**Background**
A small maker of work drones sells to relief agencies and rural health services. After an earthquake or flood they must bring medicine and supplies to places that no road reaches. The maker needs a battery-electric multirotor cargo drone with a closed cargo box. It lands, a helper unloads it by hand, and it flies back. Two people carry it from a pickup to an open field.

**Goals**
- Carry 16 kg and hover for 0.16 h with that load.
- Give a full-throttle lift of at least 1.6 times the loaded weight.
- Take a carton 270 x 220 x 270 mm high, lashed down, which one person loads and unloads without tools while the craft stands on its feet.
- Pack down without tools to fit 850 x 850 mm of floor and 1,050 mm of height.
- Let the pilot stop the drives from the transmitter, and let a helper lock them out at the craft. Navigation and telemetry stay alive after either.
- Be seen from every side at dusk.
- Let blades and legs be changed in the field with hand keys.

**Constraints**
- 100 craft a year. It is a middle-priced product: cost matters, but not ahead of payload.
- At most 28 kg empty, with batteries.
- It runs on two packs that customers already own and charge. Each is 210 x 66 x 120 mm and 2.6 kg, with 22.2 V, 22 Ah, 550 A continuous and a two-pole anti-spark plug with 10 mm contacts.
- It survives a level touchdown at 1 m/s with full load.
- It works from 0 to 40 °C in full sun, and in showers.
- Processes and suppliers are open.

**Design reasoning**

## What the load asks for

I budget 21.7 kg empty. Adding up the pieces points nearer 25 kg, so I size for 40.8 kg loaded: 40.8 x 9.81 / 4 = 100 N a rotor.

- **Flight:** 185 N a rotor at full throttle, 200 N at the governed 4,000 rpm. Each motor seat is designed for 260 N.
- **Landing:** 40.8 kg at 1 m/s is 20.4 J, or 5.1 J a leg, while the rotors still carry the weight.
- **Energy:** the packs hold 2 x 22.2 x 22 = 977 Wh. A hover of 0.16 h at 5,000 W takes 800 Wh, or 82%.

## Few large rotors, folded down

Four 840 mm propellers stand on a 750 mm radius, with 221 mm between neighbouring discs. Spread, they cover a square of about 1.9 m, so the arms must fold.

| Choice | Alternative | Why it loses |
|---|---|---|
| Four rotors | Six on the same circle | With the same gap, discs shrink to 529 mm and ideal hover power rises 30% |
| Arms fold down | Arms fold sideways | Neighbouring pivots are 399 mm apart, but each rotor is 468 mm from its pivot, so folded arms overlap |
| Packs in series | Packs in parallel | Hover current doubles from 113 to 225 A |
| Packs in a cage below the deck | Packs on top | The legs would be shorter, but the packs would cover the electronics hatch and put heavy currents by the compass |
| Legs bent below the cage | Straight legs | The posts stand 260 x 300 mm apart and would run through the 430 x 320 mm box |

The price of four rotors is that one stopped motor brings the craft down. A parachute that first stops the drives and then opens by itself must catch it, and it must stay locked on the ground. Low down it can't open in time, so people keep clear until the craft has landed and the pilot has brought its rotors to a standstill. With it the craft may weigh at most 26 kg empty, or the hover drains the packs too far, so other pieces must be lightened and the landing sums redone. The model that follows has none of the changes I call for here and below, and it isn't released until the parachute, the mass, the arm catches, the arms' vibration, the legs' length, the door's seal and the price are settled.

## An arm that lift holds shut

The fold pin lies 21 mm below the tube's axis, so lift presses the arm's socket against the hinge block. At 260 N the upper edge of that face takes 260 x 468 / 38.5 = 3.2 kN. The lock screw carries none of it. In a 4.8 g landing it does hold the arm up, with about 9.5 x 4.8 / 0.04 = 1.1 kN on its cone.

A hand knob with an M10 thread draws the socket home with a cone. Three turns withdraw it 4.5 mm, past its 4 mm reach, and a circlip keeps it captive. Three disc springs squeeze the fold's bushes with 3 kN. At a friction of 0.2 to 0.3 this brakes with 6.5 to 9.8 N m, against the arm's own 9.5 N m, so the helper keeps a hand under the arm until a test shows that it stays up. It swings 80°, where a heel stops it.

The blocks sit between two 1.8 mm decks 60 mm apart. The arm's 260 x 0.478 = 124 N m becomes 124 / 0.06 = 2.1 kN in each deck.

The tube is bought carbon, 40 x 35 mm. At the socket's mouth it sees 260 x 383 / 2,600 = 38 MPa. An aluminium tube of this size would weigh about 280 g against 162 g, and be less stiff.

## Drives

| Each rotor | Needed | Available |
|---|---|---|
| Hover, 2,850 rpm | 3.9 N m | 4.4 N m rated |
| Full throttle, 3,850 rpm | 7 N m | 11 N m peak |
| Lift, along the shaft, on the lower bearing | 260 N | about 0.6 kN, a quarter of the static rating of a 6001, as for all such small bearings |

The motors drive directly, without a reducer. Bought stators and magnets go into our own bases and bells. The speed controller sits in the pod, on a finned cover in the propeller's wash. Blades fold on 8 mm shoulder screws, and an aluminium bush moulded into each root spreads the blade's pull.

## Legs, cage and box

The legs are 22 x 2.5 mm tube, leaning 28° below the knee. At 4.8 g each foot takes 480 N, 249 mm out from the knee: 120 N m over 673 mm³ is 178 MPa, or about 203 on the inside of the bend, against a yield of about 240. The ends are drilled to 19.5 mm to save mass. Where the shin's bore ends, 56 N m over 400 mm³ gives 141 MPa.

Stopping 5.1 J at 480 N needs 2 x 5.1 / 480 = 21 mm of travel. I estimate 14 mm from the leg and 7 mm from a hollow rubber foot. A drop test must confirm this.

The box hangs from the battery tray on four hangers and pins. Its door opening is 250 x 305 mm, and strap slots in the floor span 300 mm. The plastic door grows about 0.03 mm a kelvin, or 1.5 mm from 20 to 70 °C in the sun. The latches allow 2 mm.

## Making a hundred a year

| Pieces | Material | Process, and what it asks |
|---|---|---|
| Decks, battery tray | Aluminium 7075-T6 | Routed; rounded inside corners |
| Bay walls, cage plates | Phenolic laminate | Routed; relief beside each tab |
| Hinge blocks, arm sockets, hubs | Aluminium 7075-T6 | Milled; pivot bores reamed in line |
| Pods, pod covers, cage corners | Aluminium 6061-T6 | Milled; pockets open to one side |
| Motor bases, bells | Aluminium 6061-T6 | Turned, then milled |
| Legs | Aluminium 6061-T6 | Bent soft, aged, then drilled |
| Blades | PA6-GF30 | Moulded; 800 a year pay for two moulds; 1° draft at the root |
| Feet | EPDM | Pressed; the core forms the hollow |
| Top cover, mast cup, latches, keepers | PA12 | Powder printed; no mould for 100 to 200 a year |
| Box frame | Aluminium 6063-T6 | Sawn angle, drilled |
| Box panels, door; floor | Polypropylene; aluminium 5052 | Laser cut, flat |

Bought parts include motor parts, speed controllers, flight controller, radios, plugs, bearings, springs and hinges.

## Wiring and stops

Each pack plugs into an anti-spark socket under the deck. A solid-state switch feeds four copper bars under the power board. Two 6 mm power leads, a signal lead and a thin lamp lead run through each arm, with slack before the fold. The switch opens for the hull button or the pilot's receiver. Avionics and lamps are fed ahead of it and stay on; fed by the speed controllers, the lamps would go out with the drives. The radio's 0.25 A and four lamps at 0.06 A take 0.49 A of the 1 A that the board gives at 12 V, and a fuse for each lamp keeps a chafed lead from silencing the radio. Full throttle draws 325 A, above the 300 A that the pack plugs and the switch carry continuously, so it is for short bursts only.

## Assembly and service

Lower deck, board and radios come first, then bench-built arms, walls in sealant, upper deck and cover. The cage goes under the deck, and the legs are bolted into their sockets before the cage clamps are tightened. Box, packs and propellers follow.

The cover lifts off with four screws. To change a leg, the box is unhooked and unpinned first, since the leg's post would run into its roof. Then the craft is propped up, the cross bolt comes out, the cage clamp is loosened and the leg slides down; the aerial boom's clamp must also come off one leg. Each propeller is balanced on its hub, so a damaged blade means changing the whole propeller, by its four screws.

## Check against the brief

| Target | Verdict |
|---|---|
| 16 kg for 0.16 h | To be tested up to 26 kg empty, missed above: shaft power is 4,660 W, so 5,000 W allows only 7% for losses and avionics; at 26 kg it rises to 4,660 x (42 / 40.8)^1.5 = 4,870 W, and with a tenth lost in the drives 0.16 h takes 4,870 / 0.9 x 0.16 = 866 of the 977 Wh, or 89%; at 28 kg it would take 95%, which leaves no safe reserve |
| Lift 1.6 times weight | Met by calculation at 44.4 V: 740 / 400 = 1.85, or 740 / 432 = 1.71 at 28 kg empty; on nearly empty packs to be tested |
| Carton, lashed, no tools | Met: 250 x 305 mm opening, 300 mm between the strap's two sides |
| Packed size | Met: about 750 x 750 x 938 mm, blades folded back along the arms |
| Stops, live navigation | Met by the circuit; to be proved on the first craft |
| Seen at dusk | To be tested: a red lamp on each pod, fed ahead of the switch, so that it stays lit when the drives are stopped |
| Field repair with keys | Met, with small spanners for the nuts of the leg bolt and the boom's clamp; a leg needs the box off and the craft propped up first |
| 28 kg empty | To be weighed: 21.7 to 25 kg on estimate; the 26 kg that the hover allows may leave only 1 kg for the parachute, the arm catches, stiffer arms and longer legs; two people carry at most 28 / 2 = 14 kg each, but places to grip have still to be chosen and marked |
| Fleet packs | Met: 510 A peak against 550 A, 211 mm between the stops for the 210 mm length, and sockets for 10 mm contacts |
| 1 m/s touchdown | To be tested by drop |
| 0 to 40 °C, sun | Door growth met; drive cooling to be tested; cold packs yield less, so the hover must also be measured at 0 °C, and the packs warmed before flight if their reserve runs short |
| Showers | To be tested: the motors are vented; the cargo door stands 1.1 mm off its frame and has no seal in the model yet, so one must be added |
| Middle price | Not costed: prices for the milled pieces and bought parts must be obtained and added up before release |

Weak spots remain:

- The box stands 30 mm above the soles and may sink about 23 mm in a hard landing, and its floor sags a little further, so stones matter. The legs must be lengthened before release, for which the packed height leaves 1,050 - 938 = 112 mm, and their stresses worked out again.
- Arm vibration, estimated at 28 to 52 Hz, overlaps the rotor speed in hover. The propellers must stay balanced. The first arm's frequency must be measured, and its hinge and tube stiffened until it lies a fifth above the 48 Hz of the loaded hover, at some cost in mass; on this tube even a rigid hinge gives only about 60 Hz.
- Each arm has one lock and no second latch. A spring catch must hold the arm up by itself, through the same 4.8 g landing, if the knob is forgotten or works loose.

design.py (build123d, millimetres) builds the pieces and their assembly, and ends with product, the parts list, where each made piece names the folder of its shop programs. Its other words: bodies: what moves as one, the first standing still; joins: how the copies of a body hold; joints: a tree, each at 0 in the pose drawn; stops: copies that meet at the end of a range; followers: pushed along until they touch; cables: drawn only; order: each copy with the way it comes from, and how far; show: about six seconds of the product at work; carries: the load of its use; yearly: how many are made in a year; spec: the ratings, loads, sizes and flows of such a product; drives: what moves each axis; tools: tool points with their payload; balances: it walks, flies, swims or balances. Part 1 of 4:

FILE: design.py
"""Cargo quadcopter: four folding arms, direct-drive rotors, a battery cage and a side-loading box."""

import functools
import math

from build123d import *


# ---- Layout. The door faces +x; arms are counted near, right, far, left.
ARM_Z = 730
MOTOR_R = 750
ARM_ANGLES = (315, 45, 135, 225)
ROTOR_ANGLES = (57, 110, 125, 121)
SPINS = (1, -1, 1, -1)  # 1: anticlockwise from above
CORNERS = ((1, -1), (1, 1), (-1, 1), (-1, -1))
CLEAR = {3: 3.4, 4: 4.5, 5: 5.5, 6: 6.6}  # clearance holes, ISO 273 medium
LEAD_IN, DRAFT = 0.5, 1

DECK_X, DECK_Y, DECK_T, DECK_GAP, DECK_CORNER, DECK_WAIST = 250, 175, 1.8, 60, 5, 70
HINGE_R = 272  # from the centre to the arm's stop face
EAR_R, EAR_HALF = HINGE_R - 1, 34
FLOOR_Z, ROOF_Z = ARM_Z - DECK_GAP / 2, ARM_Z + DECK_GAP / 2  # the inside of the bay
UNDER_Z, TOP_Z = FLOOR_Z - DECK_T, ROOF_Z + DECK_T
HATCH = (150, 180, 50)  # length, width, corner: the power board lifts straight out
WALL_T, WALL_INSET, WALL_PLAY = 2, 6, 0.2
SIDE_WALL_L, END_WALL_L, CORNER_WALL_L = 264, 256, 51  # they close the bay from block to block; seams and tabs are bedded in sealant
TAB_L, TAB_LEAD, SIDE_TABS, END_TABS, CORNER_TABS = 20, 0.4, (-80, 0, 80), (-90, 0, 90), (0,)
SCREW_NOTCH = (9, 6, 1.5)  # over the head of a leg socket's screw
AERIAL_X, AERIAL_Z = 13, ARM_Z - 12
SMA_D, SMA_PITCH, SMA_FLAT, SMA_STUD, SMA_PLAY, SMA_NUT = 6.35, 0.706, 2.65, 15, 0.15, (7.9, 1.8)  # SMA bulkhead, 1/4-36 UNS with one flat
BUTTON_Z, BUTTON_HOLE = ARM_Z + 12, 16.2  # 16 mm panel fittings
POST_D, POST_THREAD = 8, 10
COVER_POSTS = [(i * 92, j * 117) for i, j in CORNERS]
END_POSTS = [(i * 228, j * 50) for i, j in CORNERS]
DRAINS = [(-150, 0), (0, 140)]

# ---- Top cover and antenna mast
COVER_FLANGE = (204, 254, 14)
COVER_FOOT, COVER_CROWN = (194, 244, 52), (182, 232, 46)
COVER_H, COVER_T, COVER_LIP, COVER_EDGE = 29, 2, 4, 6
GASKET_W, FOAM_T, FOAM_SQUEEZED = 6, 4, 2.7
COVER_RIB = (6, 7)  # width, depth: they carry a knock on the mast
MAST_X, MAST_D, MAST_WALL, MAST_L, MAST_GRIP = 38, 8, 1, 105, 15
MAST_FLANGE, MAST_FLANGE_T, MAST_BOSS, MAST_BASE_H, MAST_PCD, MAST_PAD = 32, 5, 13, 20, 23, 4
MAST_LEAD = (30, 35)  # the receiver's lead enters the cover so far from the mast, at this angle
CUP_D, CUP_H, PUCK_D, PUCK_H = 52, 32, 80, 20

# ---- Arm fold. x runs outward from the stop face, z from the tube's axis.
BLOCK_L, BLOCK_W, BLOCK_NOSE, BLOCK_CHIN, BLOCK_TOP = 58, 64, 28, 17, 33
BLOCK_SCREWS = [(x, j * 25.5) for x in (-52, -9) for j in (-1, 1)]
BLOCK_THREAD, BLOCK_WEB = 11, 1.5  # the side pockets are blind, and keep the weather out of the bay
POCKET_X, SIDE_POCKETS, WINDOW_R = -31, ((31, 43), (42, 30)), 6.5
REAR_WINDOW, TOP_WINDOW_L, STOP_T = (38, 46), 47, 5
DOWEL_D, DOWEL_L, DOWEL_HOLE, BLOCK_DOWELS = 4, 10, 3.98, [(POCKET_X, j * 26) for j in (-1, 1)]  # ISO 2338
PIVOT_X, PIVOT_Z, PIN_D, LUG_R = 10, -21, 8, 9
PIN_JOURNAL, PIN_HEAD_D, PIN_HEAD_H, PIN_GROOVE, PIN_TAIL = 12, 16, 3, 2, 12  # the head's flats lie in a groove of the cheek
BUSH_D, BUSH_L, BUSH_FLANGE, BUSH_T = 10, 10, 15, 1
# Three nested disc springs squeeze the bushes' flanges with 3 kN, which brakes the fold with about the arm's own moment of 9.5 N m
DISC_D, DISC_BORE, FOLD_DISC_T, FOLD_DISC_CONE, FOLD_DISCS, PLAIN_WASHER_T = 16, 8.2, 0.9, 0.1, 3, 1.6  # DIN 2093 A 16, as fitted
FOLD = 80  # the legs leave no more room
SOCKET_W, SOCKET_HEAD, SOCKET_L, SOCKET_TOP, SOCKET_EDGE = 46, 40, 95, 23, 2.5
TONGUE_TOP, TONGUE_RELIEF, BACK_RELIEF, SHOULDER_X, SHOULDER_L = 19, 1.5, 3, 31, 6
HEEL_L, WEDGE_END = 16, -29.5
HEEL = 2 * math.degrees(math.atan(PIVOT_X / LUG_R)) - FOLD  # the heel meets the block's lower edge at full fold
FORK_PLAY = 0.3  # all on the side of the pin's head
FORK_W, FORK_TOP, FORK_R = SOCKET_W + 2 * BUSH_T + FORK_PLAY, TONGUE_TOP + 0.3, 4.2
LOCK_X, LOCK_D, LOCK_PITCH, LOCK_TIP_D, LOCK_HOLE = 17, 10, 1.5, 5, 6  # M10
LOCK_SEAT_D, LOCK_CONE, LOCK_DRAW = 8.6, 60, 0.3  # the seat lies outboard of the knob, so the cone draws the arm onto its stop
LOCK_TURNS, LOCK_REACH = 3, 4  # the turns free the arm, and end where the knob's circlip meets the block
KNOB_D, KNOB_H, KNOB_GAP = 28, 4, 2.5
CIRCLIP_T, CIRCLIP_GROOVE, CIRCLIP_SLOT, CIRCLIP_Z, CIRCLIP_ROOM = 0.8, 7.6, 0.9, TONGUE_TOP + 0.7, 15  # DIN 471, 8 x 0.8
LOCK_STOP_Z = CIRCLIP_Z + CIRCLIP_T + LOCK_TURNS * LOCK_PITCH
BRAKE_Z = (LOCK_STOP_Z + BLOCK_TOP) / 2  # a nylon tip brakes the knob's thread over its whole travel
CABLE_BORE, CABLE_EDGE, TONGUE_WAY = 26, 1.5, 34

# ---- Arm tube and its clamps. The tube is roll-wrapped carbon: on a rigid root the arm rings near 60 Hz.
TUBE_D, TUBE_WALL, TUBE_BORE, TUBE_GRIP = 40, 2.5, 40.1, 60
SLEEVE_D, RIB_HALF, SLIT_W, SLIT_L = 45, 7, 3, 40
CLAMP_OUT, CLAMP_SEAT, CLAMP_BORE, CLAMP_FROM_MOUTH = 24.5, 7, 8, (10, 28)
TUBE_SCREW_IN, TUBE_SCREW_OUT, TUBE_SCREW_SEAT, TUBE_HOLE = 8, 29.7, 11, 5.1  # a screw at each end clocks the tube, and ends within its wall

# ---- Motor pod. x runs outward from the rotor axis, z from the tube's axis.
POD_MOUTH, POD_NECK, POD_NOSE, POD_H = -147, -100, 48, 46
POD_NECK_HALF, POD_WAIST, POD_NOSE_HALF = 30, (2, 50), 36
POD_WAIST_R, POD_NOSE_R, POD_BELLY_R, POD_TOP_R = 48, 12, 10, 3
POD_WALL, POD_ROOF, POD_BULKHEAD, POD_NOSE_WALL, POCKET_R, POD_WAY = 2.5, 3, 3, 5, 5.5, 24
POD_TOP = POD_H / 2
POD_RIM, POD_COVER_X = POD_BELLY_R - POD_TOP, -84
POD_SCREWS = [(x, j * y) for x, y in ((24, 36), (-56, 32)) for j in (-1, 1)]
POD_BOSS_R, POD_THREAD, POD_COVER_T = 5.5, 8, 1.5
FIN_T, FIN_PITCH, FIN_GAPS, FIRST_GAP_X, POD_DRAIN = 1.2, 10, 12, -76, 3  # the cover is the speed controller's heat sink
BUMPER_X, BUMPER_D, BUMPER_H = -11, 16, 8
ESC_SIZE, ESC_X, ESC_SCREW_PITCH = (64, 54, 15), -6, (40, 36)
PHASE_PLUG, PHASE_PLUG_L, PHASE_NOSE, PHASE_SOCKET, PHASE_AT = (21, 8), 16, 8, (14, 23, 10), (0, 15.5)  # it passes the slot in the pod's roof
LEAD_D, LEAD_Y, LEAD_FLANGE, LEAD_LIP = 4, (-6, 0, 6), 1.5, 1.4  # the phase leads and their bush
HEAD_SEAT_D = 6.5
LENS_W, LENS_H, LENS_DEPTH, LENS_R, LENS_EDGE, LENS_WALL, LENS_SCREW_Y, LENS_SEAT = 54, 26, 12, 8, 6, 1.8, 18, 5
LIGHT_BOARD, BOARD_T, LIGHT_WAY, LAMP_LEAD_D, LENS_BOSS = (48, 20, 6), 1.6, 10, 2, 9
TUBE_FROM = HINGE_R + SOCKET_L - TUBE_GRIP
TUBE_L = MOTOR_R + POD_MOUTH + TUBE_GRIP - TUBE_FROM

MOTOR_D, MOTOR_H, RING_T, RING_FROM, RING_TO = 98, 45, 2, 10, 43
BASE_D, BASE_T, PILOT_D, FOOT_PCD, FOOT_SCREWS = 96, 5, 36, 60, 8
VENT_R, VENT_L, VENT_W, VENT_ROOM = 39.5, 23, 9, 1.6  # the base's vents run out through its rim, so that air gets in and rain out
STATOR_D, STATOR_FROM, STATOR_H, SLOTS, POLES = 88, 13, 20, 24, 28
YOKE_D, TOOTH_W, TIP_T, COIL_W, COIL_RISE, AIR_GAP = 52, 3.2, 1.5, 6.8, 4, 0.4
SHAFT_D, BEARING_D, BEARING_W, INNER_RING_D = 12, 28, 8, 17.1  # 6001-2RS C3
PRELOAD_SPRING = (27.6, 23, 0.3, 1.4)  # outside, bore, strip, working height: 40 N under the upper bearing, which floats
TOWER_H, TOWER_BORE, STATOR_SEAT_D, SPACER_D = 37, 25, 42, 16
BELL_UNDER, BELL_HUB_D, SEAT_Z, BELL_EDGE = 40, 42, 47, 1
SPOKES, SPOKE_W, BELL_WINDOW = 6, 8, (25, 43, 4.5)  # inner radius, outer radius, corner
SHAFT_HEAD_D, SHAFT_HEAD_H, RETAINER_T, SHAFT_THREAD = 18, 3, 3, 11
PROP_PCD = 31
PROP_SCREWS = [(PROP_PCD / 2 * math.cos(math.radians(a)), PROP_PCD / 2 * math.sin(math.radians(a))) for a in (63, 117, 243, 297)]

# Loaded, each lifts 100 N at 2,850 rpm and 3.9 N m; at full throttle 185 N at 3,850 rpm and 7 N m on 44.4 V, and 200 N at the governor's 4,000 rpm on full packs.
# Blades are paired within 0.1 g, and each propeller is balanced on its hub.
PROP_D, BLADE_PIVOT = 840, 32
PROP_PITCH, CAMBER = 305, 0.045  # the camber as a share of the chord
HUB_T, HUB_BOSS, HUB_END_R, HUB_PLATE_T, HUB_SINK = 11, (24, 42, 5), 16, 5, 2.5
ROOT_D, ROOT_T, ROOT_L, BLADE_BOLT_D = 32, 8.2, 26, 8
BLADE_BUSH_D, BLADE_BUSH_BORE, BLADE_BUSH_GROOVE = 14, 8.05, (12.6, 3)  # moulded in: it spreads the blade's pull of 2.4 kN
WASHER_D, WASHER_T, DISC_GAP, SHOULDER = 30, 1, 0.6, 16
BLADE_DISC_T, BLADE_DISC_CONE = 0.4, 0.5  # DIN 2093 C 16: its 140 N hold a folded blade against four times its weight
HUB_GAP = ROOT_T + 2 * WASHER_T + DISC_GAP
BLADE_LAND = 0.8
ROOT_RING, ROOT_WEB, ROOT_RIB, ROOT_CORES = 4, 4, 2.5, 6  # the root is cored from both sides, beyond a ring round the bush
# from the pivot, leading edge, chord in plan, thickness, rise, share of the full pitch and camber
BLADE_ROWS = [(18, 15, 30, 6, 0, 0), (34, 16.5, 35, 5.5, 0, 0.2), (60, 23, 56, 5, 0, 0.8), (90, 26, 64, 4.8, 0.5, 1), (140, 24, 60, 4.6, 1.3, 1), (220, 19, 49, 4, 3, 1),
              (300, 14, 36, 3, 5.4, 1), (355, 8, 26, 2.2, 7, 1), (376, 4, 19, 1.8, 7.5, 1), (PROP_D / 2 - BLADE_PIVOT, -3, 9, 1.4, 8, 1)]
AEROFOIL = [(0, 0), (0.04, 0.45), (0.14, 0.85), (0.32, 1), (0.55, 0.85), (0.8, 0.45), (1, 0)]  # share of the chord, share of the thickness

# ---- Legs and battery cage. Loaded, the legs bear 4.8 g or a touchdown at 1 m/s, twice the controller's landing rate.
LEG_X, LEG_Y, LEG_D, LEG_WALL, LEG_BORE = 130, 150, 22, 2.5, 22.3  # drawn tube, EN 754-7
LEG_END_BORE, POST_BORED, SHIN_BORED = 19.5, 120, 230  # the full wall stays round the knee, and the lightly loaded ends are drilled out
DRILL_POINT = 118
KNEE_Z, KNEE_R, LEG_LEAN, LEG_SPLAY, LEG_BOLT_DOWN, LEG_HOLE = 468, 55, 28, 48, 22, 4.3
LEG_FLANGE, LEG_FLANGE_T, LEG_SLEEVE, LEG_SOCKET_H, LEG_SOCKET_FLOOR, LEG_PCD, LEG_FLATS = 48, 6.5, 28, 40, 3, 38, 26
FLANGE_FLAT = 17  # clears the hinge block's screw
LEG_SOCKET_WAY = 19  # inside the ledge that the tube's end bears on
FOOT_D, FOOT_RIM, FOOT_H, FOOT_NECK, FOOT_SOLE, FOOT_BORE = 70, 3, 42, 28, 20, LEG_BORE
# The foot is a buffer of 60 Shore A: a thin skirt round a pad under the tube. The vent keeps it from sucking fast, and drains the leg
FOOT_WALL, FOOT_CORED, FOOT_FILLET, PAD_LIFT, FOOT_VENT = 3, 27, 1, 1.5, 8
LEG_TOP = UNDER_Z - LEG_SOCKET_FLOOR
LEG_DROP = LEG_TOP - KNEE_Z
LEG_SHIN = KNEE_Z / math.cos(math.radians(LEG_LEAN)) - FOOT_SOLE
TRAY_Z, TRAY_X, TRAY_Y, TRAY_T, TRAY_NOTCH = 503, 142, 162, 2, 30
CORNER_H, CORNER_D, CORNER_ARM, CORNER_W, CORNER_FILLET = 28, 32, 44, 22, 6.5
CORNER_LUG, CORNER_LUG_W, CORNER_SCREW, KNEE_RELIEF = 28, 20, (20, -10), (24, 8)
BRACE_D, BRACE_WALL, BRACE_BORE, BRACE_DOWN, BRACE_FROM, BRACE_BOLT = 16, 1.5, 16.2, 17, 18, 33
TRAY_BOLTS = [(i * (LEG_X - a), j * (LEG_Y - b)) for i, j in CORNERS for a, b in ((BRACE_BOLT, 0), (0, BRACE_BOLT))]
TRAY_WINDOWS = [((44, 44, 8), (80, 140), (3, 2)), ((92, 48, 8), (108, 0), (2, 1)), ((60, 24, 8), (0, 260), (1, 2))]  # size, pitch, count
PACK, PACK_Y, STRAP_X, STRAP_W, STRAP_T, STRAP_SLOT = (210, 66, 120), 70, 40, 20, 1.5, (26, 5)
PACK_STOP, PACK_PLAY, STOP_RIVET_IN, STOP_RIVETS = (15, 1.5, 200), 0.5, 9, (-85, -30, 30, 85)  # an angle at each end of the packs: leg, wall, length
CAGE_H, CAGE_INSET, CAGE_TABS = UNDER_Z - TRAY_Z - TRAY_T, 6, (-58, 58)
CAGE_SIDE_L, CAGE_WINDOW, CAGE_WINDOW_PITCH = 208, (76, 140, 16), 98
CAGE_BACK_L, LATTICE, LATTICE_PITCH, LATTICE_COUNT = 248, (34, 28, 10), (47, 43), (5, 4)
BOOM_Z, BOOM_REACH, BOOM_RISE, BOOM_D, BOOM_COLLAR, BOOM_EYE = 572, 178, 92, (11, 6), (30, 16), (14, 6)

# ---- Cargo box
BOX_L, BOX_W, BOX_H, BOX_Z = 430, 320, 375, 30
BOX_MID = BOX_Z + BOX_H / 2
EDGE_W, EDGE_T, EDGE_GAP, PANEL_T, FLOOR_T, PANEL_GAP = 35, 1, 0.2, 1.5, 1.2, 0.25
RIVET_IN, RIVET_HOLE, SMALL_RIVET_HOLE = 19, 4.1, 3.3
CAP_T, CAP_SEAT_D, CAP_DISH_D = 2, 9, 13
HANGER_X, HANGER_Y, HANGER_D, HANGER_NECK, HANGER_EYE = 62, 128, 10, 8, 7
LONG_RIVETS, SHORT_RIVETS, TALL_RIVETS = (-160, -HANGER_X, HANGER_X, 160), (-85, 85), (-140, -70, 0, 70, 140)
RAIL_W, RAIL_H, RAIL_T, RAIL_L, RAIL_PIN_Z, BOX_PIN_HOLE = 16, 20, 1.5, 310, 11, 6.1
RAIL_WASHER = (25, 4.3, 1.5)  # carries the edging close to its heel
HANGER_FLANGE, HANGER_WASHER = (20, 3), (25, 5.3, 1.5)  # screwed hard to the tray: the loaded box sways 1.2 mm a g, with 2.8 to the legs
HANGER_FROM = BOX_Z + BOX_H + RAIL_PIN_Z - HANGER_EYE
CARGO_STRAP, CARGO_SLOT = (300, 25), (31, 5)  # span and width
DOOR_W, DOOR_H, DOOR_T, DOOR_HINGE_Y, FITTING_Z = 257, 370, 3, -132, (105, 305)
LEAF_L, LEAF_W, LEAF_T, KNUCKLE_D, KNUCKLE_PIN, LEAF_HOLE_X, LEAF_HOLE_Y = 40, 20, 1.1, 4.6, 2.4, 11.3, 12  # butt hinge 40 x 40
DOOR_OPEN = 156
DOOR_GROWTH = 2  # room each way at the latches, as the plastic door grows in the sun and shrinks in the cold
LATCH_Y, LATCH_L, LATCH_W, LATCH_HUB, LATCH_H, LATCH_T, LATCH_RIB = 142, 62, 15, 20, 14, 5, 5
LATCH_BUSH_D, LATCH_FLANGE, WAVE_GAP, CLINCH = 10, (18, 1.5), 0.8, (8.7, 2, 6.4, 0.9)  # the self-clinching M5 nut's body and shank
# The latch opens upward. Shut, it lies on the keeper's ledge, which is also the door's pull, and a sprung ball holds it there with 6 to 10 N at the finger
KEEPER_L, KEEPER_T, KEEPER_RAMP, KEEPER_RIVETS, KEEPER_SINK = 48, 3.5, (12, 4, 2), (21, 43), (7.2, 1.5)  # the ramp: out, long, high
LEDGE_FROM, LEDGE_L, LEDGE_T, LEDGE_H, LEDGE_BEAD = 24, 20, 3, 20, 5
DETENT_R, PLUNGER_D, PLUNGER_L, BALL_D, BALL_STROKE, BALL_PRESSED = 32, 6, 7, 5, 1.6, 0.3

# ---- Electrics in the bay
VOLTS, WATTS, PEAK_AMPS = 44.4, 5000, 510  # the watts in hover, loaded
POWER_BOARD, OUTLET_Y = (140, 120, 5), 32
OUTLET_POLE, OUTLET_DEEP, OUTLET_HOLE = 5.5, 24, 4.5
BAR_T, BAR_W, BAR_ARM, BAR_OUT = 2, 11, 9, 12  # under the board, a copper bar joins each heavy lead to the like poles of two outlets
LEAD_HOLE, TAP_X, RAIL_OUTLET_Y = 5.5, 22, 51
BOARD_SCREWS = [(i * 40, j * 51) for i, j in CORNERS]
LOW_STANDOFF, HIGH_STANDOFF = 15, 25
DAMPER_X, DAMPER_D, DAMPER_H, DAMPER_WALL, DAMPER_HOLE, DAMPER_LIP = 25, 13, 13, 0.8, 7, (10, 1.5)  # four balls carry 0.11 kg at 22 Hz
DAMPER_PLATE, SHELF = (94, 18, 6), (84, 120, 9)
BOARD_Z = FLOOR_Z + LOW_STANDOFF
DAMPER_Z = BOARD_Z + BOARD_T + HIGH_STANDOFF + WALL_T
SHELF_Z = DAMPER_Z + DAMPER_H
PILOT_SIZE, PILOT_SCREWS, PILOT_SIGNAL_X, PILOT_PORT = (84, 50, 16), [(-20, 0), (20, 0)], 30, 11
SIGNAL_PLUG, SMALL_PLUG_L, SMALL_NOSE, SMALL_WALL = (9, 4.2), 3, 4, 0.5  # JST GH
SWITCH_SIZE, SWITCH_AT, SWITCH_SCREWS = (60, 56, 30), (158, 0), [(-20, 0), (20, 0)]
RADIO_SIZE, RADIO_AT, RADIO_SCREWS = (56, 34, 24), (AERIAL_X, -112), [(-18, 0), (18, 0)]
RECEIVER_SIZE, RECEIVER_AT, RECEIVER_SCREWS = (56, 44, 24), (-212, -92), [(-18, 0), (18, 0)]
UNIT_THREAD = 6
GROMMET_AT, GROMMET_HOLE, GROMMET_BORE, GROMMET_FLANGE = (-205, -25), 12, 8, (16, 2)
INLETS = [(211, j * 33) for j in (-1, 1)]  # a two-pole anti-spark panel socket for each pack
INLET, INLET_UNDER, INLET_OVER, INLET_FLANGE, INLET_EARS, POLE_Y = (38, 18), 22, 6, (60, 3), 25, 9
PLUG_L, PLUG_IN = 34, 14
ARM_PLUG, PLUG_WALL, ARM_PLUG_NOSE, OUTLET_L, ARM_PLUG_L = (23, 11.5), 1, 11, 28, 22  # it passes the arm's cable ways

LOW = (Align.CENTER, Align.CENTER, Align.MIN)
HIGH = (Align.CENTER, Align.CENTER, Align.MAX)


def polar(radius, angle, centre=(0, 0)):
    return (centre[0] + radius * math.cos(math.radians(angle)), centre[1] + radius * math.sin(math.radians(angle)))


def turned(point, angle):
    return polar(math.hypot(*point), angle + math.degrees(math.atan2(point[1], point[0])))


def moved(points, by):
    return [(x + by[0], y + by[1]) for x, y in points]


def half_section(points):
    """The face between (radius, z) points, to be revolved about z."""
    with BuildSketch(Plane.XZ) as section:
        with BuildLine():
            Polyline(*points, close=True)
        make_face()
    return section.sketch


def nearest(sketch, *points):
    return [sketch.vertices().sort_by_distance((*point, 0))[0] for point in points]


# ================================================================ Body
LEG_ANGLES = [math.degrees(math.atan2(j * math.sin(math.radians(LEG_SPLAY)), i * math.cos(math.radians(LEG_SPLAY)))) for i, j in CORNERS]
LEG_FLANGE_HOLES = [polar(LEG_PCD / 2, a) for a in (60, 180, 300)]
LEG_SCREWS = [p for (i, j), a in zip(CORNERS, LEG_ANGLES) for p in moved([turned(h, a) for h in LEG_FLANGE_HOLES], (i * LEG_X, j * LEG_Y))]
HINGE_SCREWS = [turned(p, a) for a in ARM_ANGLES for p in moved(BLOCK_SCREWS, (HINGE_R, 0))]
HINGE_DOWELS = [turned(p, a) for a in ARM_ANGLES for p in moved(BLOCK_DOWELS, (HINGE_R, 0))]
INLET_SCREWS = [(x, y + j * INLET_EARS) for x, y in INLETS for j in (-1, 1)]
INLET_WAY = (INLET[0] + 1, INLET[1] + 1)
UNIT_SCREWS = moved(SWITCH_SCREWS, SWITCH_AT) + moved(RADIO_SCREWS, RADIO_AT) + moved(RECEIVER_SCREWS, RECEIVER_AT)
# the middle of each wall, and the way it runs
SIDE_WALLS = [((0, j * (DECK_Y - WALL_INSET)), a) for j, a in ((-1, 0), (1, 180))]
END_WALLS = [((i * (DECK_X - WALL_INSET), 0), a) for i, a in ((1, 90), (-1, 270))]
CORNER_WALLS = [(turned((EAR_R - WALL_INSET, -i * j * (BLOCK_W / 2 + WALL_PLAY + CORNER_WALL_L / 2)), a), a + 90) for (i, j), a in zip(CORNERS, ARM_ANGLES)]
CAGE_SIDES = [((0, j * (TRAY_Y - CAGE_INSET)), a) for j, a in ((-1, 0), (1, 180))]
CAGE_BACK = [((CAGE_INSET - TRAY_X, 0), 270)]
TAB_SLOTS = [(polar(t, a, at), a) for walls, tabs in ((SIDE_WALLS, SIDE_TABS), (END_WALLS, END_TABS), (CORNER_WALLS, CORNER_TABS)) for at, a in walls for t in tabs]
CAGE_SLOTS = [(polar(t, a, at), a) for at, a in CAGE_SIDES + CAGE_BACK for t in CAGE_TABS]
TAB_SLOT = (TAB_L + WALL_T + 2 * WALL_PLAY, WALL_T + WALL_PLAY)
DECK_HOLES = {CLEAR[4]: COVER_POSTS + END_POSTS, CLEAR[5]: HINGE_SCREWS}
LOWER_DECK_HOLES = {CLEAR[3]: UNIT_SCREWS + INLET_SCREWS, DOWEL_D + 0.1: HINGE_DOWELS, CLEAR[4]: COVER_POSTS + END_POSTS + LEG_SCREWS + BOARD_SCREWS, CLEAR[5]: HINGE_SCREWS + DRAINS}


def drilled(holes):
    """Circles for a table of holes: diameter, places."""
    with BuildSketch() as circles:
        for d, places in holes.items():
            with Locations(*places):
                Circle(d / 2)
    return circles.sketch


def tab_slots(slots, wider=0):
    with BuildSketch() as cuts:
        with Locations(*[Location(at, a) for at, a in slots]):
            SlotOverall(*[size + 2 * wider for size in TAB_SLOT])
    return cuts.sketch


def deck_plan():
    """The outline that both decks share, with the slots for the walls' tabs."""
    quarter = [(DECK_X, EAR_R * math.sqrt(2) - DECK_X), turned((EAR_R, EAR_HALF), 45), (DECK_Y - EAR_HALF * math.sqrt(2), DECK_Y)]
    half = quarter + [(-x, y) for x, y in quarter[::-1]]
    with BuildSketch() as plan:
        Polygon(*half, *[(-x, -y) for x, y in half], align=None)
        fillet([v for v in plan.vertices() if abs(v.X) > quarter[-1][0] + 1], DECK_CORNER)
        fillet(nearest(plan, *[(i * quarter[-1][0], j * DECK_Y) for i, j in CORNERS]), DECK_WAIST)  # spreads the arms' bending into the deck
        add(tab_slots(TAB_SLOTS), mode=Mode.SUBTRACT)
    return plan.sketch


def bare_deck():
    """Its upper face looks into the bay, and has lead-ins for the walls' tabs."""
    with BuildPart() as deck:
        extrude(deck_plan(), DECK_T)
        extrude(Pos(0, 0, DECK_T) * tab_slots(TAB_SLOTS, TAB_LEAD), -2 * TAB_LEAD, taper=45, mode=Mode.SUBTRACT)
    return deck.part


def make_lower_deck():
    with BuildPart() as deck:
        add(bare_deck())
        extrude(drilled({**LOWER_DECK_HOLES, GROMMET_HOLE: [GROMMET_AT]}), DECK_T, mode=Mode.SUBTRACT)
        extrude(tab_slots(CAGE_SLOTS), DECK_T, mode=Mode.SUBTRACT)
        with BuildSketch(), Locations(*INLETS):
            SlotOverall(*INLET_WAY, rotation=90)
        extrude(amount=DECK_T, mode=Mode.SUBTRACT)
    return deck.part


def make_upper_deck():
    with BuildPart() as deck:
        add(bare_deck())
        extrude(drilled(DECK_HOLES), DECK_T, mode=Mode.SUBTRACT)
        with BuildSketch():
            RectangleRounded(*HATCH)
        extrude(amount=DECK_T, mode=Mode.SUBTRACT)
    return deck.part


def wall_plan(length, tabs, high=DECK_GAP, tab=DECK_T):
    """A wall with tabs above and below; the cutter's relief beside each tab lets it seat."""
    relief = (WALL_T + WALL_PLAY) / 2
    with BuildSketch() as plan:
        Rectangle(length, high)
        with Locations(*[(t, 0) for t in tabs]):
            Rectangle(TAB_L, high + 2 * tab)
            with GridLocations(TAB_L + 2 * relief, high, 2, 2):
                Circle(relief, mode=Mode.SUBTRACT)
        chamfer([v for v in plan.vertices() if abs(v.Y) > (high + tab) / 2], LEAD_IN)
    return plan.sketch


def sma_section(play=0):
    with BuildSketch() as section:
        Circle((SMA_D + play) / 2)
        with Locations((0, SMA_FLAT + play / 2)):
            Rectangle(SMA_D, SMA_D, align=(Align.CENTER, Align.MIN), mode=Mode.SUBTRACT)
    return section.sketch


def make_side_wall():
    with BuildPart() as wall:
        extrude(wall_plan(SIDE_WALL_L, SIDE_TABS), WALL_T)
        with BuildSketch():
            with Locations((AERIAL_X, AERIAL_Z - ARM_Z)):
                add(sma_section(SMA_PLAY))  # on the far side it vents the barometer
            with Locations((0, -DECK_GAP / 2)), GridLocations(2 * max(LEG_SCREWS, key=lambda at: abs(at[1]))[0], 0, 2, 1):
                RectangleRounded(*SCREW_NOTCH)
        extrude(amount=WALL_T, mode=Mode.SUBTRACT)
    return wall.part


def make_end_wall():
    with BuildPart() as wall:
        extrude(wall_plan(END_WALL_L, END_TABS), WALL_T)
        with Locations((0, BUTTON_Z - ARM_Z)):
            Hole(BUTTON_HOLE / 2)
    return wall.part


def make_corner_wall():
    with BuildPart() as wall:
        extrude(wall_plan(CORNER_WALL_L, CORNER_TABS), WALL_T)
    return wall.part


def make_deck_post():
    with BuildPart() as post:
        Cylinder(POST_D / 2, DECK_GAP, align=LOW)
        chamfer(post.edges().filter_by(GeomType.CIRCLE), LEAD_IN)
        with Locations(Pos(0, 0, DECK_GAP), Rot(180, 0, 0)):
            Hole(2, POST_THREAD + 2)  # M4
    return post.part


def grown(size, by):
    return (size[0] + 2 * by, size[1] + 2 * by, size[2] + by)


def dome(inset):
    """The cover's skin, or with an inset the room under it."""
    with BuildPart() as skin:
        for z, size in ((0, COVER_FOOT), (COVER_H - inset, COVER_CROWN)):
            with BuildSketch(Plane.XY.offset(z)):
                RectangleRounded(*grown(size, -inset))
        loft(ruled=True)
        fillet(skin.edges().group_by(Axis.Z)[-1], COVER_EDGE - inset)
    return skin.part


def gasket_plan(play=0):
    with BuildSketch() as plan:
        RectangleRounded(*grown(COVER_FOOT, play))
        RectangleRounded(*grown(COVER_FOOT, -GASKET_W - play), mode=Mode.SUBTRACT)
    return plan.sketch


MAST_SCREWS = [polar(MAST_PCD / 2, a) for a in (0, 120, 240)]
COVER_GROMMET = polar(*MAST_LEAD, (MAST_X, 0))


def make_top_cover():
    with BuildPart() as room:
        add(dome(COVER_T))
        with Locations((MAST_X, 0, COVER_H - COVER_T - COVER_RIB[1])), PolarLocations(MAST_FLANGE / 2, 4):
            Box(COVER_FOOT[1], COVER_RIB[0], COVER_H, align=(Align.MIN, Align.CENTER, Align.MIN), mode=Mode.SUBTRACT)
    with BuildPart() as cover:
        add(dome(0))
        add(room.part, mode=Mode.SUBTRACT)
        with BuildSketch():
            RectangleRounded(*COVER_FLANGE)
            RectangleRounded(*grown(COVER_FOOT, -GASKET_W - 3), mode=Mode.SUBTRACT)
            with Locations(*COVER_POSTS):
                Circle(CLEAR[4] / 2, mode=Mode.SUBTRACT)
        extrude(amount=COVER_LIP)
        with BuildSketch():  # the groove's back
            RectangleRounded(*grown(COVER_FOOT, -COVER_T))
            RectangleRounded(*grown(COVER_FOOT, -GASKET_W - 3), mode=Mode.SUBTRACT)
        extrude(amount=FOAM_T + COVER_T)
        extrude(gasket_plan(0.5), FOAM_SQUEEZED, mode=Mode.SUBTRACT)
        with Locations((MAST_X, 0, COVER_H - MAST_PAD)):
            Cylinder(MAST_FLANGE / 2 + 4, MAST_PAD - COVER_T / 2, align=LOW)
            with Locations(*MAST_SCREWS):
                Hole(CLEAR[3] / 2)
        with Locations((*COVER_GROMMET, COVER_H)):
            Hole(GROMMET_HOLE / 2, 2 * COVER_T)
    return cover.part


def make_cover_gasket():
    with BuildPart() as gasket:
        extrude(gasket_plan(), FOAM_T)
    return gasket.part


MAST_SEAT = MAST_D + 0.1  # glue gap
MAST_BASE_OUTSIDE = [(MAST_BOSS / 2 - LEAD_IN, MAST_BASE_H), (MAST_BOSS / 2, MAST_BASE_H - LEAD_IN), (MAST_BOSS / 2, MAST_FLANGE_T + 1), (MAST_BOSS / 2 + 1, MAST_FLANGE_T),
                     (MAST_FLANGE / 2 - LEAD_IN, MAST_FLANGE_T), (MAST_FLANGE / 2, MAST_FLANGE_T - LEAD_IN), (MAST_FLANGE / 2, 0)]


def make_mast_base():
    with BuildPart() as base:
        revolve(half_section([(0, MAST_BASE_H), *MAST_BASE_OUTSIDE, (0, 0)]), Axis.Z)
        with Locations((0, 0, MAST_BASE_H)):
            Hole(MAST_SEAT / 2, MAST_GRIP)
        with Locations(*MAST_SCREWS):
            Hole(1.5)  # M3
    return base.part


def tube(d, wall, length, holes=(), hole_d=0):
    """A sawn tube along x, with cross holes along y."""
    with BuildPart() as part:
        with BuildSketch(Plane.YZ):
            Circle(d / 2)
            Circle(d / 2 - wall, mode=Mode.SUBTRACT)
        extrude(amount=length)
        for x in holes:
            with Locations(Plane.XZ.shift_origin((x, 0, 0))):
                Hole(hole_d / 2)
    return part.part


def make_mast_tube():
    return tube(MAST_D, MAST_WALL, MAST_L)


def make_mast_cup():
    with BuildPart() as cup:
        with BuildSketch(Plane.XZ):
            with BuildLine():
                Polyline((CUP_D / 2, CUP_H - 2), (CUP_D / 2, CUP_H), (0, CUP_H), (0, 0), (MAST_BOSS / 2, 0))
                RadiusArc((MAST_BOSS / 2, 0), (CUP_D / 2, CUP_H - 2), 90)
            make_face()
        revolve(axis=Axis.Z)
        with Locations(Rot(180, 0, 0)):
            CounterBoreHole(MAST_D / 2 - MAST_WALL, MAST_SEAT / 2 + 0.1, MAST_GRIP)
        with Locations((0, 0, CUP_H)):
            Cone(MAST_D / 2 - MAST_WALL, CUP_D / 2 - 9, CUP_H - MAST_GRIP - 3, align=HIGH, mode=Mode.SUBTRACT)
    return cup.part


DAMPERS = [(math.copysign(DAMPER_X, x), y) for x, y in BOARD_SCREWS]


def make_controller_plate():
    with BuildPart() as plate:
        with BuildSketch():
            RectangleRounded(*SHELF)
        extrude(amount=WALL_T)
        extrude(drilled({DAMPER_HOLE: DAMPERS, CLEAR[3]: PILOT_SCREWS}), WALL_T, mode=Mode.SUBTRACT)
    return plate.part


def make_damper_plate():
    with BuildPart() as plate:
        with BuildSketch():
            RectangleRounded(*DAMPER_PLATE)
        extrude(amount=WALL_T)
        extrude(drilled({d: [(x, 0) for x, y in places if y > 0] for d, places in ((DAMPER_HOLE, DAMPERS), (CLEAR[4], BOARD_SCREWS))}), WALL_T, mode=Mode.SUBTRACT)
    return plate.part


# Bus bars: at each end of the board the outer one is plus, and the inner one, turned half round, minus
BUS_BARS = [((i * (POWER_BOARD[0] / 2 - OUTLET_DEEP), i * pole * OUTLET_POLE), 90 - 90 * i * pole) for i in (1, -1) for pole in (1, -1)]
BAR_PINS = [(0, j * OUTLET_Y) for j in (-1, 1)]
OUTLET_PINS = [pin for at, _ in BUS_BARS for pin in moved(BAR_PINS, at)]
BOARD_INLETS = [polar(BAR_OUT, a, at) for at, a in BUS_BARS]


def make_power_board():
    with BuildPart() as board:
        with BuildSketch():
            RectangleRounded(*POWER_BOARD)
            add(drilled({4.3: BOARD_SCREWS, LEAD_HOLE: BOARD_INLETS, OUTLET_HOLE: OUTLET_PINS}), mode=Mode.SUBTRACT)
        extrude(amount=BOARD_T)
    return board.part


def bar_plan():
    with BuildSketch() as plan:
        with Locations((-BAR_ARM / 2, 0)):
            RectangleRounded(BAR_OUT + (BAR_W + BAR_ARM) / 2, 2 * OUTLET_Y + BAR_ARM, BAR_ARM / 3, align=(Align.MIN, Align.CENTER))
        with Locations((BAR_OUT - BAR_W / 2, 0)):
            RectangleRounded(2 * BAR_OUT, 2 * OUTLET_Y - BAR_ARM, BAR_T, align=(Align.MAX, Align.CENTER), mode=Mode.SUBTRACT)
    return plan.sketch


def make_bus_bar():
    with BuildPart() as bar:
        extrude(bar_plan(), BAR_T)
        extrude(drilled({OUTLET_HOLE: BAR_PINS, LEAD_HOLE: [(BAR_OUT, 0)]}), BAR_T, mode=Mode.SUBTRACT)
    return bar.part


# ================================================================ Arm
BLOCK_STEP = EAR_R + WALL_PLAY - HINGE_R  # the upper deck's ear lies behind it
POCKET_DEEP = (BLOCK_W - REAR_WINDOW[0]) / 2 - BLOCK_WEB


def block_side():
    half = DECK_GAP / 2
    with BuildSketch() as side:
        Polygon((-BLOCK_L, -half), (BLOCK_CHIN, -half), (BLOCK_NOSE, TONGUE_TOP), (BLOCK_NOSE, BLOCK_TOP), (-BLOCK_L, BLOCK_TOP), align=None)
        fillet(nearest(side, (BLOCK_CHIN, -half)), LUG_R)
    return side.sketch


def side_pocket():
    with BuildSketch() as pocket, Locations((POCKET_X, 0)):
        for size in SIDE_POCKETS:
            RectangleRounded(*size, WINDOW_R)
    return pocket.sketch


def top_window():
    with BuildSketch() as window, Locations((-STOP_T, 0)):
        RectangleRounded(TOP_WINDOW_L, REAR_WINDOW[0], WINDOW_R, align=(Align.MAX, Align.CENTER))
    return window.sketch


def fork_section():
    with BuildSketch() as fork, Locations((FORK_PLAY / 2, FORK_TOP)):
        RectangleRounded(FORK_W, 2 * DECK_GAP, FORK_R, align=(Align.CENTER, Align.MAX))
    return fork.sketch


def pin_groove():
    """It runs out through the chin."""
    with BuildSketch() as groove, Locations((PIVOT_X + PIN_JOURNAL, PIVOT_Z)):
        SlotOverall(4 * PIN_JOURNAL, PIN_JOURNAL + WALL_PLAY)
    return groove.sketch


def make_hinge_block():
    with BuildPart() as block:
        extrude(Plane.XZ * block_side(), BLOCK_W / 2, both=True)
        with Locations((BLOCK_STEP, 0, DECK_GAP / 2)):
            Box(BLOCK_L, BLOCK_W, BLOCK_TOP, align=(Align.MAX, Align.CENTER, Align.MIN), mode=Mode.SUBTRACT)
        for j in (-1, 1):
            extrude(Plane.XZ.offset(j * BLOCK_W / 2) * side_pocket(), POCKET_DEEP, dir=(0, j, 0), mode=Mode.SUBTRACT)
        extrude(top_window(), DECK_GAP, both=True, mode=Mode.SUBTRACT)
        extrude(Plane.YZ * fork_section(), BLOCK_NOSE, mode=Mode.SUBTRACT)
        with BuildSketch(Plane.YZ.offset(-STOP_T)):
            RectangleRounded(*REAR_WINDOW, WINDOW_R)
        extrude(amount=-BLOCK_L, mode=Mode.SUBTRACT)
        with Locations(Plane.YZ):
            CounterSinkHole(CABLE_BORE / 2, CABLE_BORE / 2 + CABLE_EDGE, STOP_T, 90)
        with Locations(Location((PIVOT_X, BLOCK_W / 2, PIVOT_Z), (-90, 0, 0))):
            CounterBoreHole(PIN_D / 2, PIN_JOURNAL / 2, BLOCK_W / 2)
        extrude(Plane.XZ.offset(-BLOCK_W / 2) * pin_groove(), PIN_GROOVE, mode=Mode.SUBTRACT)
        with Locations(Location((LOCK_X, 0, FORK_TOP), (180, 0, 0))):
            CounterBoreHole(LOCK_D / 2, CIRCLIP_ROOM / 2, LOCK_STOP_Z - FORK_TOP, BLOCK_TOP - FORK_TOP)
        with Locations(Location((BLOCK_NOSE, 0, BRAKE_Z), (0, 90, 0))):
            Hole(2, BLOCK_NOSE - LOCK_X)  # M4
        for face in (Plane.XY, Plane.XY.rotated((180, 0, 0))):
            with Locations(face.offset(DECK_GAP / 2)), Locations(*BLOCK_SCREWS):
                Hole(2.5, BLOCK_THREAD)  # M5
        with Locations(Plane.XY.rotated((180, 0, 0)).offset(DECK_GAP / 2)), Locations(*BLOCK_DOWELS):
            Hole(DOWEL_HOLE / 2, DOWEL_L)
    return block.part


def sleeve_section(reach):
    """The round sleeve, drawn out toward -y into the rib that takes the clamp screws."""
    r = SLEEVE_D / 2
    touch = polar(r, math.degrees(math.atan2(-reach, RIB_HALF) + math.acos(r / math.hypot(reach, RIB_HALF))))
    with BuildSketch() as section:
        with BuildLine():
            Polyline((-touch[0], touch[1]), (-RIB_HALF, -reach), (RIB_HALF, -reach), touch)
            ThreePointArc(touch, (0, r), (-touch[0], touch[1]))
        make_face()
    return section.sketch


HEEL_ROOT = polar(LUG_R, 270 - HEEL, (PIVOT_X, PIVOT_Z))
HEEL_TIP = polar(HEEL_L, -HEEL, HEEL_ROOT)


def socket_side():
    pivot = (PIVOT_X, PIVOT_Z)
    back = polar(LUG_R, 180 + BACK_RELIEF, pivot)
    with BuildSketch() as side:
        with BuildLine():
            Polyline(HEEL_ROOT, HEEL_TIP, (SOCKET_L, WEDGE_END), (SOCKET_L, SOCKET_TOP), (SHOULDER_X + SHOULDER_L, SOCKET_TOP), (SHOULDER_X, TONGUE_TOP), (PIVOT_X, TONGUE_TOP),
                     (0, TONGUE_TOP - TONGUE_RELIEF), (0, back[1] + back[0] / math.tan(math.radians(BACK_RELIEF))), back)
            ThreePointArc(back, polar(LUG_R, 225, pivot), HEEL_ROOT)
        make_face()
        fillet(nearest(side, (SHOULDER_X, TONGUE_TOP)), LUG_R)
    return side.sketch


def clamp_holes(mouth, inward):
    """The slit and the two screw holes of a sleeve whose rib points along -z; the screws come from +y."""
    with BuildPart() as cuts:
        with BuildSketch():
            with Locations((mouth, 0)):
                SlotOverall(2 * SLIT_L, SLIT_W)
        extrude(amount=-SLEEVE_D)
        for x in CLAMP_FROM_MOUTH:
            with Locations(Location((mouth + inward * x, 0, -CLAMP_OUT), (-90, 0, 0))):
                Cylinder(2, SLEEVE_D, align=HIGH)  # M4
                Cylinder(CLEAR[4] / 2, SLEEVE_D, align=LOW)
                with Locations((0, 0, CLAMP_SEAT)):
                    Cylinder(CLAMP_BORE / 2, SLEEVE_D, align=LOW)
    return cuts.part


SOCKET_SCREW_X = SOCKET_L - TUBE_GRIP + TUBE_SCREW_IN


def tube_screw_hole():
    """From its seat at z = 0 down into the tube's bore."""
    with BuildPart() as cuts:
        Cylinder(TUBE_SCREW_SEAT / 2, TUBE_D, align=LOW)
        Cylinder(2.5, TUBE_D / 2, align=HIGH)  # M5
    return cuts.part


def tongue_way(wider=0):
    with BuildSketch(Plane.YZ) as section:
        SlotOverall(TONGUE_WAY + 2 * wider, CABLE_BORE + 2 * wider)
    return section.sketch


def make_arm_socket():
    with BuildPart() as socket:
        extrude(Plane.XZ * socket_side(), SOCKET_W / 2, both=True)
        cheeks = socket.faces().filter_by(Plane.XZ)
        chamfer([e for face in cheeks for e in face.edges() if e.center().X < SOCKET_L - 1], SOCKET_EDGE)
        with BuildSketch(Plane.YZ.offset(SOCKET_HEAD)):
            Circle(SOCKET_W)
            add(sleeve_section(-HEEL_TIP[1]), mode=Mode.SUBTRACT)
        extrude(amount=SOCKET_L, mode=Mode.SUBTRACT)
        with Locations(Plane.YZ.offset(SOCKET_L)):
            CounterBoreHole(CABLE_BORE / 2, TUBE_BORE / 2, TUBE_GRIP)
            CounterSinkHole(CABLE_BORE / 2, TUBE_BORE / 2 + LEAD_IN, 1, 90)
        extrude(tongue_way(), SOCKET_L, mode=Mode.SUBTRACT)
        extrude(tongue_way(CABLE_EDGE), 2 * CABLE_EDGE, taper=45, mode=Mode.SUBTRACT)
        add(clamp_holes(SOCKET_L, -1), mode=Mode.SUBTRACT)
        with Locations(Plane.XZ.shift_origin((PIVOT_X, 0, PIVOT_Z))):
            Hole(BUSH_D / 2)
        with Locations(Location((SOCKET_SCREW_X, 0, -TUBE_SCREW_OUT), (180, 0, 0))):
            add(tube_screw_hole(), mode=Mode.SUBTRACT)
        with Locations((LOCK_X + LOCK_DRAW, 0, TONGUE_TOP)):
            CounterSinkHole(LOCK_HOLE / 2, LOCK_SEAT_D / 2, TONGUE_TOP, LOCK_CONE)
    return socket.part


PIN_Y, SEAT_Y = SOCKET_W / 2 + BUSH_T, BLOCK_W / 2 + PLAIN_WASHER_T  # where the pin's journal bears on a bush, and the springs on their washer
PIN_NUT_Y = SEAT_Y + FOLD_DISCS * FOLD_DISC_T + FOLD_DISC_CONE + PLAIN_WASHER_T
PIN_R, PIN_JOURNAL_R = PIN_D / 2 - 0.02, PIN_JOURNAL / 2 - 0.02
PIN_GRIP = PIN_Y + PIN_NUT_Y - PLAIN_WASHER_T - 0.4  # short of the nut's washer: the nut is set to 4 N m against the springs
PIN_NECK = BLOCK_W / 2 - PIN_GROOVE + 0.5 - PIN_Y  # the head stays off the groove's floor
# from the threaded end to the head; the journal's face is z = 0
PIN_OUTSIDE = [(2.3, PIN_GRIP + PIN_TAIL), (3, PIN_GRIP + PIN_TAIL - 0.7), (3, PIN_GRIP), (PIN_R - LEAD_IN, PIN_GRIP), (PIN_R, PIN_GRIP - LEAD_IN), (PIN_R, 0), (PIN_JOURNAL_R - 0.3, 0),
               (PIN_JOURNAL_R, -0.3), (PIN_JOURNAL_R, -PIN_NECK), (PIN_HEAD_D / 2, -PIN_NECK), (PIN_HEAD_D / 2, -PIN_NECK - PIN_HEAD_H)]
PIN_RELIEF = (4.6, 2)  # diameter and width

def make_hinge_pin():
    with BuildPart() as pin:
        revolve(half_section([(0, PIN_GRIP + PIN_TAIL), *PIN_OUTSIDE, (0, -PIN_NECK - PIN_HEAD_H)]), Axis.Z)
        with BuildSketch(Plane.XY.offset(PIN_GRIP)):
            Circle(PIN_D)
            Circle(PIN_RELIEF[0] / 2, mode=Mode.SUBTRACT)
        extrude(amount=PIN_RELIEF[1], mode=Mode.SUBTRACT)
        with Locations((0, 0, -PIN_NECK)), GridLocations(0, PIN_JOURNAL + PIN_D, 1, 2):
            Box(PIN_HEAD_D, PIN_D, PIN_HEAD_H, align=HIGH, mode=Mode.SUBTRACT)
    return pin.part


KNOB_Z = BLOCK_TOP + KNOB_GAP
KNOB_SEAT, KNOB_SEAT_R = KNOB_Z - TONGUE_TOP, LOCK_SEAT_D / 2 - LOCK_DRAW
KNOB_GROOVE = KNOB_Z - CIRCLIP_Z - CIRCLIP_SLOT
KNOB_NECK, KNOB_TIP = KNOB_GROOVE - LEAD_IN, KNOB_SEAT + LOCK_REACH
KNOB_THREAD = KNOB_NECK - (LOCK_D / 2 - KNOB_SEAT_R)
# from the tip to the head, whose underside is z = 0
KNOB_OUTSIDE = [(LOCK_TIP_D / 2 - LEAD_IN, KNOB_TIP), (LOCK_TIP_D / 2, KNOB_TIP - LEAD_IN), (LOCK_TIP_D / 2, KNOB_SEAT + (KNOB_SEAT_R - LOCK_TIP_D / 2) / math.tan(math.radians(LOCK_CONE / 2))),
                (KNOB_SEAT_R, KNOB_SEAT), (KNOB_SEAT_R, KNOB_NECK), (LOCK_D / 2, KNOB_THREAD), (LOCK_D / 2, 0), (KNOB_D / 2 - LEAD_IN, 0), (KNOB_D / 2, -LEAD_IN), (KNOB_D / 2, -KNOB_H)]
KNOB_RELIEF = (7.8, KNOB_GAP)


def make_lock_knob():
    with BuildPart() as knob:
        revolve(half_section([(0, KNOB_TIP), *KNOB_OUTSIDE, (0, -KNOB_H)]), Axis.Z)  # the rim is knurled
        chamfer(knob.edges().group_by(Axis.Z)[0].filter_by(GeomType.CIRCLE), LEAD_IN)
        for z, (d, wide) in ((0, KNOB_RELIEF), (KNOB_GROOVE, (CIRCLIP_GROOVE, CIRCLIP_SLOT))):
            with BuildSketch(Plane.XY.offset(z)):
                Circle(LOCK_D)
                Circle(d / 2, mode=Mode.SUBTRACT)
            extrude(amount=wide, mode=Mode.SUBTRACT)
    return knob.part


def make_arm_tube():
    with BuildPart() as arm:
        add(tube(TUBE_D, TUBE_WALL, TUBE_L))
        with Locations(Pos(TUBE_SCREW_IN, 0, 0), Location((TUBE_L - TUBE_SCREW_IN, 0, 0), (90, 0, 0))):
            Hole(TUBE_HOLE / 2, TUBE_D)
    return arm.part


# ================================================================ Pod
POD_SCREW_X = POD_MOUTH + TUBE_GRIP - TUBE_SCREW_IN
FOOT_HOLES = [polar(FOOT_PCD / 2, (k + 0.5) * 360 / FOOT_SCREWS) for k in range(FOOT_SCREWS)]
ESC_SCREWS = [(ESC_X + i * ESC_SCREW_PITCH[0] / 2, j * ESC_SCREW_PITCH[1] / 2) for i, j in CORNERS]


def pod_plan(inset=0):
    half = [(POD_NECK, POD_NECK_HALF), POD_WAIST, (POD_NOSE, POD_NOSE_HALF)]
    with BuildSketch() as plan:
        Polygon(*[(x, -y) for x, y in half], *half[::-1], align=None)
        fillet(plan.vertices().group_by(Axis.X)[-1], POD_NOSE_R)
        fillet(nearest(plan, POD_WAIST, (POD_WAIST[0], -POD_WAIST[1])), POD_WAIST_R)
        if inset:
            offset(amount=-inset)
    return plan.sketch


def pod_skin():
    """The outside that pod and cover share."""
    with BuildPart() as skin:
        extrude(pod_plan(), POD_TOP, both=True)
        flanks = lambda level: [e for e in skin.edges().group_by(Axis.Z)[level] if e.center().X > POD_NECK + 1]
        fillet(flanks(0), POD_BELLY_R)
        fillet(flanks(-1), POD_TOP_R)
    return skin.part


def pod_room():
    """The pocket's outline between the screw bosses."""
    back, front = POD_COVER_X + POD_BULKHEAD, POD_NOSE - POD_NOSE_WALL
    with BuildSketch() as room:
        add(pod_plan(POD_WALL))
        with Locations(((back + front) / 2, 0)):
            Rectangle(front - back, 2 * MOTOR_D, mode=Mode.INTERSECT)
        with Locations(*POD_SCREWS):
            Circle(POD_BOSS_R, mode=Mode.SUBTRACT)
        offset(amount=-POCKET_R)
        offset(amount=POCKET_R)
    return room.sketch


def lead_slot():
    with BuildSketch() as slot, Locations((-VENT_R, 0)):
        SlotOverall(VENT_L, VENT_W, rotation=90)
    return slot.sketch


def make_motor_pod():
    with BuildPart() as pod:
        add(pod_skin())
        with Locations((POD_COVER_X, 0, POD_RIM)):
            Box(-2 * POD_MOUTH, 2 * MOTOR_D, POD_H, align=(Align.MIN, Align.CENTER, Align.MAX), mode=Mode.SUBTRACT)
        with BuildSketch(Plane.YZ.offset(POD_MOUTH)):
            add(sleeve_section(POD_NECK_HALF), rotation=90)
        extrude(amount=POD_NECK - POD_MOUTH)
        extrude(Plane.XY.offset(POD_RIM) * pod_room(), POD_TOP - POD_ROOF - POD_RIM, dir=(0, 0, 1), mode=Mode.SUBTRACT)
        with Locations(Location((POD_MOUTH, 0, 0), (0, -90, 0))):
            CounterBoreHole(POD_WAY / 2, TUBE_BORE / 2, TUBE_GRIP, POD_COVER_X + 2 * POD_BULKHEAD - POD_MOUTH)
            CounterSinkHole(POD_WAY / 2, TUBE_BORE / 2 + LEAD_IN, 1, 90)
        add(clamp_holes(POD_MOUTH, 1), rotation=(90, 0, 0), mode=Mode.SUBTRACT)
        with Locations(Location((POD_SCREW_X, TUBE_SCREW_OUT, 0), (-90, 0, 0))):
            add(tube_screw_hole(), mode=Mode.SUBTRACT)
        with BuildSketch(Plane.XY.offset(POD_TOP)):
            add(drilled({PILOT_D: [(0, 0)], CLEAR[4]: FOOT_HOLES}))
            add(lead_slot())
        extrude(amount=-POD_ROOF, mode=Mode.SUBTRACT)
        with Locations(*[(x, y, POD_RIM) for x, y in POD_SCREWS]):
            Cylinder(1.5, POD_THREAD, align=LOW, mode=Mode.SUBTRACT)  # M3
        with Locations(Plane.YZ.offset(POD_NOSE)):
            Hole(LIGHT_WAY / 2, POD_NOSE_WALL + 2)
            with GridLocations(2 * LENS_SCREW_Y, 0, 2, 1):
                Hole(1.5, POD_NOSE_WALL + 2)  # M3
    return pod.part


def make_lead_bush():
    """It lines the slot in the pod's roof, captive between its flange and its lip; z = 0 is the roof's underside."""
    with BuildPart() as bush:
        for z, wider, high, taper in ((-LEAD_FLANGE, LEAD_FLANGE, LEAD_FLANGE, 0), (0, 0, POD_ROOF, 0), (POD_ROOF, LEAD_LIP, 1, 0), (POD_ROOF + 1, LEAD_LIP, LEAD_LIP, 45)):
            with BuildSketch(Plane.XY.offset(z)):
                SlotOverall(VENT_L + 2 * wider, VENT_W + 2 * wider, rotation=90)
            extrude(amount=high, taper=taper)
        with Locations(*[(0, y) for y in LEAD_Y]):
            Hole(LEAD_D / 2)  # a knife cut from one end lets the leads in
    return bush.part


GAPS_X = [FIRST_GAP_X + k * FIN_PITCH for k in range(FIN_GAPS)]
POD_COVER_HOLES = {CLEAR[3]: POD_SCREWS + ESC_SCREWS, POD_DRAIN: [(FIRST_GAP_X, 0)]}


def fin_gaps():
    """They run across the belly, as the propeller's wash does; two of them stop short of the bumper's land."""
    reach = POD_WAIST[1] + FIN_PITCH
    with BuildSketch() as gaps:
        for x in GAPS_X:
            parted = abs(x - BUMPER_X) < FIN_PITCH
            with Locations((x, 0)), GridLocations(0, reach + BUMPER_D / 2, 1, 2 if parted else 1):
                SlotOverall(reach - BUMPER_D / 2 if parted else 2 * reach, FIN_PITCH - FIN_T, rotation=90)
    return gaps.sketch


def make_pod_cover():
    with BuildPart() as cover:
        add(pod_skin())
        split(bisect_by=Plane.XY.offset(POD_RIM), keep=Keep.BOTTOM)
        split(bisect_by=Plane.YZ.offset(POD_COVER_X + WALL_PLAY))
        extrude(Plane.XY.offset(POD_RIM - POD_COVER_T) * fin_gaps(), -POD_BELLY_R, mode=Mode.SUBTRACT)
        extrude(Plane.XY.offset(POD_RIM) * drilled(POD_COVER_HOLES), -POD_COVER_T, mode=Mode.SUBTRACT)
    return cover.part


LENS_SCREWS = [(j * LENS_SCREW_Y, 0) for j in (-1, 1)]


def lens_skin(inset=0):
    """The lens's outside; with an inset, the room in it between the bosses that clamp the board."""
    with BuildPart() as skin:
        with BuildSketch():
            RectangleRounded(*grown((LENS_W, LENS_H, LENS_R), -inset))
        extrude(amount=LENS_DEPTH - inset, taper=DRAFT)
        fillet(skin.edges().group_by(Axis.Z)[-1], LENS_EDGE - inset)
        if inset:
            with BuildSketch(Plane.XY.offset(BOARD_T)), Locations(*LENS_SCREWS):
                Circle(LENS_BOSS / 2)
            extrude(amount=LENS_DEPTH, taper=-DRAFT, mode=Mode.SUBTRACT)
    return skin.part


def make_light_lens():
    with BuildPart() as lens:
        add(lens_skin())
        add(lens_skin(LENS_WALL), mode=Mode.SUBTRACT)
        extrude(drilled({CLEAR[3]: LENS_SCREWS}), LENS_SEAT, mode=Mode.SUBTRACT)
        with BuildSketch(Plane.XY.offset(LENS_SEAT)), Locations(*LENS_SCREWS):
            Circle(HEAD_SEAT_D / 2)
        extrude(amount=LENS_DEPTH, taper=-DRAFT, mode=Mode.SUBTRACT)
    return lens.part


def make_light_board():
    with BuildPart() as board:
        with BuildSketch():
            RectangleRounded(*LIGHT_BOARD)
            with Locations(*LENS_SCREWS):
                Circle(1.6, mode=Mode.SUBTRACT)
        extrude(amount=BOARD_T)
    return board.part


# ================================================================ Motor
TOWER_R, SPIGOT_R = PILOT_D / 2 - 0.03, PILOT_D / 2 - 0.02
BASE_ABOVE = [(TOWER_R - LEAD_IN, TOWER_H), (TOWER_R, TOWER_H - LEAD_IN), (TOWER_R, STATOR_FROM), (STATOR_SEAT_D / 2, STATOR_FROM), (STATOR_SEAT_D / 2, BASE_T),
              (BASE_D / 2 - LEAD_IN, BASE_T), (BASE_D / 2, BASE_T - LEAD_IN), (BASE_D / 2, 0)]
BASE_BELOW = [(SPIGOT_R - LEAD_IN, -POD_ROOF), (SPIGOT_R, LEAD_IN - POD_ROOF), (SPIGOT_R, 0), (BASE_D / 2, 0)]
FIXED_R, FLOATING_R = BEARING_D / 2 - 0.005, BEARING_D / 2 + 0.005  # M7 below, H7 above
